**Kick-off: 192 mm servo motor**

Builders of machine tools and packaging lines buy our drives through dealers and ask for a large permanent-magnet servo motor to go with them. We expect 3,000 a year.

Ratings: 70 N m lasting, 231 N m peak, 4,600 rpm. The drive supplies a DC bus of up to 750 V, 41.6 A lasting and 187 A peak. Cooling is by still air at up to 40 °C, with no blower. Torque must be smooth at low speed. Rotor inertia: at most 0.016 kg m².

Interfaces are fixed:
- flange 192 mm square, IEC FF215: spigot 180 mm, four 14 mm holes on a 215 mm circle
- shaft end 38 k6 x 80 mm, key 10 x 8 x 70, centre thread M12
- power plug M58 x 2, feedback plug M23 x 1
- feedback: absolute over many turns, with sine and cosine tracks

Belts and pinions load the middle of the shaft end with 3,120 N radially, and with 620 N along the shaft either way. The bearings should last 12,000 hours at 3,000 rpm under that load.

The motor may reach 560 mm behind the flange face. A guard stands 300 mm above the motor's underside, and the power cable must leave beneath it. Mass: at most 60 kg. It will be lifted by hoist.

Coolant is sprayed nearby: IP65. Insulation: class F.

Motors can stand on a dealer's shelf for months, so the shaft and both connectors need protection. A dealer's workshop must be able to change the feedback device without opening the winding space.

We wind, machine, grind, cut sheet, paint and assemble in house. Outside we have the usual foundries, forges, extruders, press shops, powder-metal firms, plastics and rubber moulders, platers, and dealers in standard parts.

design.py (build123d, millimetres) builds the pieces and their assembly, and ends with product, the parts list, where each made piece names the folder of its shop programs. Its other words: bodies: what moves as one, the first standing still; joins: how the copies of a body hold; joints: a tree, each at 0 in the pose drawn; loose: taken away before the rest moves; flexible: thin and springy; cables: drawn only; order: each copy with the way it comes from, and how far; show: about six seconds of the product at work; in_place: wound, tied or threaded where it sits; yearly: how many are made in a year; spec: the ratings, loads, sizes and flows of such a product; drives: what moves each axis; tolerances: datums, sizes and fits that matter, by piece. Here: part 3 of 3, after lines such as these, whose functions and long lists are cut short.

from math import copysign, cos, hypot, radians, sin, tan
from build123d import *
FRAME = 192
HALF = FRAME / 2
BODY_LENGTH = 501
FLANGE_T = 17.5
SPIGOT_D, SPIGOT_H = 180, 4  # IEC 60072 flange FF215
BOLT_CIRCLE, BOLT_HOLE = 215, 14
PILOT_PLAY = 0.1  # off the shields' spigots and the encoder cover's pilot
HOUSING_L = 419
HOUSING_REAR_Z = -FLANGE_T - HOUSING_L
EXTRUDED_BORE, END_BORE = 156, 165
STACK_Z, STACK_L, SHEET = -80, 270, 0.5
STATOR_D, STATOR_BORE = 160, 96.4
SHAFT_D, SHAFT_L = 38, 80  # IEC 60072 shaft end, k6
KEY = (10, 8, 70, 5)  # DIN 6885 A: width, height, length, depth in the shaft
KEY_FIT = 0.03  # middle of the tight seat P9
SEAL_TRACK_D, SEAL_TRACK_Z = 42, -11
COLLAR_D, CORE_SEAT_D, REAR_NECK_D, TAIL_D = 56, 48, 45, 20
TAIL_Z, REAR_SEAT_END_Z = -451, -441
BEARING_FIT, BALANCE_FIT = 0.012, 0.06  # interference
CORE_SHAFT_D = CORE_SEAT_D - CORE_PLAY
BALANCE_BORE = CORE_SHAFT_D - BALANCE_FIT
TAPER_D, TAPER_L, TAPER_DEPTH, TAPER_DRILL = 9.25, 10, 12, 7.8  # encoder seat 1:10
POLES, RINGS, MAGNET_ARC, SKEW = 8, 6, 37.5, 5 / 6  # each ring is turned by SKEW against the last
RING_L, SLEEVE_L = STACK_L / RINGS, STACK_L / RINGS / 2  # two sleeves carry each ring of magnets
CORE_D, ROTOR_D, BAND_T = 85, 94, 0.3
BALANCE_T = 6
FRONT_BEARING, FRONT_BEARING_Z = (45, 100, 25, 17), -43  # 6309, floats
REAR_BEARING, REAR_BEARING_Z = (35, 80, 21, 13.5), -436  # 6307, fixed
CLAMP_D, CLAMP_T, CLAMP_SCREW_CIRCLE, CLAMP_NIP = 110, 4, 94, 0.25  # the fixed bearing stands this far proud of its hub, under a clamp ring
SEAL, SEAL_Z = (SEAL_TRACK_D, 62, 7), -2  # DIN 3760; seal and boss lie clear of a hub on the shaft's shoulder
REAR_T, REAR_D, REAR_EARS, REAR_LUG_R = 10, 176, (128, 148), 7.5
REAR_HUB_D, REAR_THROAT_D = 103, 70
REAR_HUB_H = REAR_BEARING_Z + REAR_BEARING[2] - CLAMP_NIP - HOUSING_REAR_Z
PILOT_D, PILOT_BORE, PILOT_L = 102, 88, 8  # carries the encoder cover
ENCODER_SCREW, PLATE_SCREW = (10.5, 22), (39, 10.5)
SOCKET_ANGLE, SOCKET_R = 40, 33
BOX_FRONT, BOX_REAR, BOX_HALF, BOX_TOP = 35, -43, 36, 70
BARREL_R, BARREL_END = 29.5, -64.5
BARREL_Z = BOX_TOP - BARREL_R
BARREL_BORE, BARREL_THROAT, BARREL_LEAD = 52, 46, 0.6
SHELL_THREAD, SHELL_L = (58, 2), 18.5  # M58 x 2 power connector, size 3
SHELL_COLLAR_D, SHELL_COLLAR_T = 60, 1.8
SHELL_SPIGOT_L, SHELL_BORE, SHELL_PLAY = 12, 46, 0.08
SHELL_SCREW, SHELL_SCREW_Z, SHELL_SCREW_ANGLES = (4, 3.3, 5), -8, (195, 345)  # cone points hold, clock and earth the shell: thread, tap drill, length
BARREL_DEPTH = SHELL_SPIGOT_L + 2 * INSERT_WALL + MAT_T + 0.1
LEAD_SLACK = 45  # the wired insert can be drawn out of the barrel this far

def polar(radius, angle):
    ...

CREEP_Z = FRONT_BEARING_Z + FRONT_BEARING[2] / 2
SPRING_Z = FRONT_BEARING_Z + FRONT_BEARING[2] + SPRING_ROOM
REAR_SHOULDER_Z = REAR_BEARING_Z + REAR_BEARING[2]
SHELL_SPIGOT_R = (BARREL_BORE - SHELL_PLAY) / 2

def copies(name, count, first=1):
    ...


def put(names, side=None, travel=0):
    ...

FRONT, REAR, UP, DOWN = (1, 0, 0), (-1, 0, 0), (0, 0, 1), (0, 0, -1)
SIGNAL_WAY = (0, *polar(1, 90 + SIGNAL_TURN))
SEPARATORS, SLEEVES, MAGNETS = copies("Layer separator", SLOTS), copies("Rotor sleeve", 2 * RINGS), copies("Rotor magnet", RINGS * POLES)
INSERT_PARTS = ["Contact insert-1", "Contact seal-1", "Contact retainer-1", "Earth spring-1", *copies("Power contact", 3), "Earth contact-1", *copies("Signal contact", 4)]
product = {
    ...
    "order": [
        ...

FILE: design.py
        {"group": "rear end", "steps": [
            put("Rear shield-1"),
            put(["Rear bearing outer-1", "Rear bearing inner-1"], FRONT, 35),
            put("Bearing clamp-1", FRONT, 15),
            put(copies("Clamp screw, thread lock", 4), FRONT, 20),
            put("Shield O-ring-2", FRONT, 35),
            put("Cover O-ring-1", REAR, 10)]},
        {"group": "rotor", "steps": [
            put("Shaft-1"),
            put("Balance ring-1", REAR, 390),  # both rings are heated to 200 C, slide on freely and shrink fast
            put("Core key-1", DOWN, 15),
            *[put(name, REAR, 380 - k * SLEEVE_L) for k, name in enumerate(SLEEVES)],
            put("Balance ring-2", REAR, 115),
            *[put(name, (0, *polar(1, (k + 0.5) * 360 / POLES)), 15) for k, name in enumerate(MAGNETS)],
            {"put": ["Rotor band-1"], "in_place": "wound"},
            put("@rear end", REAR, 50),
            put("Rear circlip-1", REAR, 25)]},
        {"group": "front end", "steps": [put("Front shield-1"), put("Shield O-ring-1", REAR, 25), put("Wave spring-1", REAR, 35), put("Bearing O-ring-1", REAR, 20)]},
        {"group": "encoder", "steps": [
            put(["Encoder body-1", "Encoder shaft-1"]),
            put("Spring plate-1", FRONT, 20),
            put(copies("Spring plate screw, thread lock", 4), FRONT, 20)]},
        {"group": "cover", "steps": [
            put("Encoder cover-1"),
            put("Signal O-ring-1", SIGNAL_WAY, 10),
            put("Signal connector-1", SIGNAL_WAY, 15),
            put(copies("Signal connector screw, thread lock", 4), SIGNAL_WAY, 45)]},
        {"group": "shell", "steps": [put("Connector shell-1"), put("Shell O-ring-1", FRONT, 15), put("Plug O-ring-1", REAR, 20)]},
        put("Housing-1"),
        put("@stator", REAR, 400),  # buttered with epoxy, into the warm housing, and cured on a mandrel that centres its bore; its leads are drawn up through the window
        put("Base gasket-1", UP, 10),
        put("Connector base-1", UP, 20),
        put(copies("Base screw, thread lock", 4), UP, 75),
        put("Earth lug-1", UP, 70),
        put("Earth washer-1", UP, 70),
        put("Earth screw-1", UP, 75),
        put("Hood gasket-1", UP, 20),
        put("Connector hood-1", UP, 70),  # the loose ends of all leads are passed out through its barrel
        put(copies("Hood washer", 4), UP, 60),
        put(copies("Hood screw, thread lock", 4), UP, 60),
        put(INSERT_PARTS, REAR, LEAD_SLACK),  # the contacts click in outside the barrel, and the leads fold into their loops behind it
        put("@shell", REAR, 35),
        *[put(f"Shell screw, thread lock-{k + 1}", (0, *polar(1, 180 - a)), 10) for k, a in enumerate(SHELL_SCREW_ANGLES)],
        put("@rotor", REAR, 530),
        put(copies("Shield screw, thread lock", 4, 5), REAR, 30),
        put(["Front bearing outer-1", "Front bearing inner-1"], FRONT, 125),  # drawn on by the shaft's centre thread, which spares the rear bearing
        put("Front circlip-1", FRONT, 100),
        put("@front end", FRONT, 125),
        put(copies("Shield screw, thread lock", 4), FRONT, 40),
        put("Shaft seal-1", FRONT, 90),  # back first, with grease packed behind its lip
        put("@encoder", REAR, 25),
        put("Encoder screw, thread lock-1", REAR, 65),
        put(copies("Spring plate screw, thread lock", 4, 5), REAR, 45),
        put("Encoder plug-1", (0, *polar(1, SOCKET_ANGLE - 90)), 15),
        put("@cover", REAR, 55),  # its harness is laid round the encoder as it goes on
        put(copies("Cover screw, thread lock", 4), REAR, 60),
        put("Spring pin-1", REAR, 20),
        put("Rating plate-1", (0, -1, 0), 10),
        put(copies("Eyebolt", 2), UP, 55),
        put("Key-1", DOWN, 15),
        put("Shaft cap-1", FRONT, 80),
        put("Power cap-1", REAR, 20),
        put("Signal cap-1", SIGNAL_WAY, 25),
    ],
    "show": [
        {"move": {"shaft cap": SHAFT_L + 20, "power cap": 90, "signal cap": 45}, "seconds": 1},
        {"move": {"shaft": 180}, "seconds": 0.8},
        {"move": {"shaft": 90}, "seconds": 0.6},
        {"move": {"shaft": 1170}, "seconds": 2.2, "steady": True},
        {"move": {"shaft": 720}, "seconds": 1.4},
    ],
    "tolerances": {
        "Housing": {"general": "ISO 2768-mK", "datums": [[0, HALF - 5, 0], [0, END_BORE / 2, -10]], "features": [
            {"at": [0, END_BORE / 2, -10], "size": "H7"},
            {"at": [0, END_BORE / 2, 10 - HOUSING_L], "size": "H7", "position": 0.06},
            {"at": [0, STATOR_D / 2, -HOUSING_L / 2], "size": "H7", "position": 0.06},
            {"at": [0, HALF - 5, -HOUSING_L], "place": 0.1}]},
        "Front shield": {"general": "ISO 2768-mK", "datums": [[0, HALF - 5, -FLANGE_T], [0, (END_BORE - PILOT_PLAY) / 2, -FLANGE_T - 2]], "features": [
            {"at": [0, (END_BORE - PILOT_PLAY) / 2, -FLANGE_T - 2], "size": "js7"},
            {"at": [0, FRONT_BEARING[1] / 2, FRONT_BEARING_Z + 5], "size": "H7", "position": 0.03, "ra": 0.8},
            {"at": [0, SPIGOT_D / 2, SPIGOT_H / 2], "size": "js6", "position": 0.05},
            {"at": [0, SEAL[1] / 2, SEAL_Z - SEAL[2] / 2], "size": "H8", "position": 0.1, "ra": 1.6},
            {"at": [0, HALF - 3, 0], "place": 0.1},
            {"at": [0, FRONT_BEARING[1] / 2 - 4, SPRING_Z], "place": 0.05}]},
        "Rear shield": {"general": "ISO 2768-mK", "datums": [[0, REAR_D / 2 - 2, 0], [0, (END_BORE - PILOT_PLAY) / 2, 2]], "features": [
            {"at": [0, (END_BORE - PILOT_PLAY) / 2, 2], "size": "js7"},
            {"at": [0, REAR_BEARING[1] / 2, REAR_BEARING[2] / 2], "size": "JS6", "position": 0.03, "ra": 0.8},
            {"at": [0, (PILOT_D - PILOT_PLAY) / 2, -REAR_T - 1], "size": "js8"},
            {"at": [0, REAR_THROAT_D / 2 + 2, REAR_BEARING_Z - HOUSING_REAR_Z], "place": 0.03},
            {"at": [0, CLAMP_SCREW_CIRCLE / 2, REAR_HUB_H], "place": 0.03},
            {"at": [PLATE_SCREW[0], 0, -REAR_T - PILOT_L], "place": 0.1}]},
        "Encoder cover": {"general": "ISO 2768-mK", "datums": [[0, -PILOT_D / 2 - 2, 0], [0, -PILOT_D / 2, -PILOT_L / 2]], "features": [
            {"at": [0, -PILOT_D / 2, -PILOT_L / 2], "size": "H8", "ra": 1.6}]},
        "Shaft": {"general": "ISO 2768-mK", "datums": [[0, COLLAR_D / 2 - 2, FRONT_BEARING_Z], [0, (FRONT_BEARING[0] + BEARING_FIT) / 2, CREEP_Z]], "features": [
            {"at": [0, (FRONT_BEARING[0] + BEARING_FIT) / 2, CREEP_Z], "size": "js5"},
            {"at": [0, (REAR_BEARING[0] + BEARING_FIT) / 2, REAR_BEARING_Z + 5], "size": "js5", "position": 0.02},
            {"at": [0, CORE_SHAFT_D / 2, STACK_Z - STACK_L / 2], "size": "js6", "position": 0.03},
            {"at": [0, SHAFT_D / 2, SHAFT_L / 2], "size": [0, 0.018], "position": 0.025},  # k6, which starts at +0.002
            {"at": [0, SEAL_TRACK_D / 2, SEAL_TRACK_Z / 2], "size": "h8", "position": 0.03, "ra": 0.4},
            {"at": [0, TAPER_D / 2 - TAPER_L / 40, TAIL_Z + TAPER_L / 2], "size": "JS8", "position": 0.02},  # gauge size of the encoder's taper: 0.1 either way along the shaft
            *[{"at": [side * (KEY[0] - KEY_FIT) / 2, 3 - SHAFT_D / 2, SHAFT_L / 2], "place": 0.009} for side in (1, -1)],  # DIN 6885 tight seat 10 P9
            {"at": [0, REAR_NECK_D / 2 - 2, REAR_SHOULDER_Z], "place": 0.1},
            {"at": [0, TAIL_D / 2 - 2, TAIL_Z], "place": 0.1}]},
        "Balance ring": {"general": "ISO 2768-mK", "datums": [[0, ROTOR_D / 2 - 5, 0], [0, BALANCE_BORE / 2, BALANCE_T / 2]], "features": [
            {"at": [0, BALANCE_BORE / 2, BALANCE_T / 2], "size": "JS6"}]},
        "Connector hood": {"general": "ISO 2768-mK", "datums": [[BARREL_END, 0, BOX_TOP - 2], [BARREL_END + 5, 0, BARREL_Z + BARREL_BORE / 2]], "features": [
            {"at": [BARREL_END + 5, 0, BARREL_Z + BARREL_BORE / 2], "size": "H8", "ra": 1.6},
            {"at": [BARREL_END + BARREL_DEPTH, 0, BARREL_Z + BARREL_BORE / 2 - 1.5], "place": 0.05}]},
        "Connector shell": {"general": "ISO 2768-mK", "datums": [[0, SHELL_COLLAR_D / 2 - 2, 0], [0, SHELL_SPIGOT_R, SHELL_SCREW_Z]], "features": [
            {"at": [0, SHELL_SPIGOT_R, SHELL_SCREW_Z], "size": "js8"},
            {"at": [0, SHELL_BORE / 2, SHELL_L / 2], "size": "H9", "ra": 1.6},
            {"at": [0, -SHELL_BORE / 2 - 1.5, -SHELL_SPIGOT_L], "place": 0.05}]},
    },
    "spec": {
        "size": [BODY_LENGTH + SHAFT_L, None, FRAME + BOX_TOP],
        "grams": 53500,
        "volts": 750,
        "ip": 65,
        "rpm": 4600,
        "mates": [["Front shield-1", f"PCD {BOLT_CIRCLE}"], ["Connector shell-1", "M58x2"], ["Shaft-1", "M12"]],
        "loads": [{"joint": "shaft", "newton_metres": 231}, {"on": "Shaft-1", "newtons": 3120, "way": DOWN, "at": [SHAFT_L / 2, 0, HALF]}],
    },
}
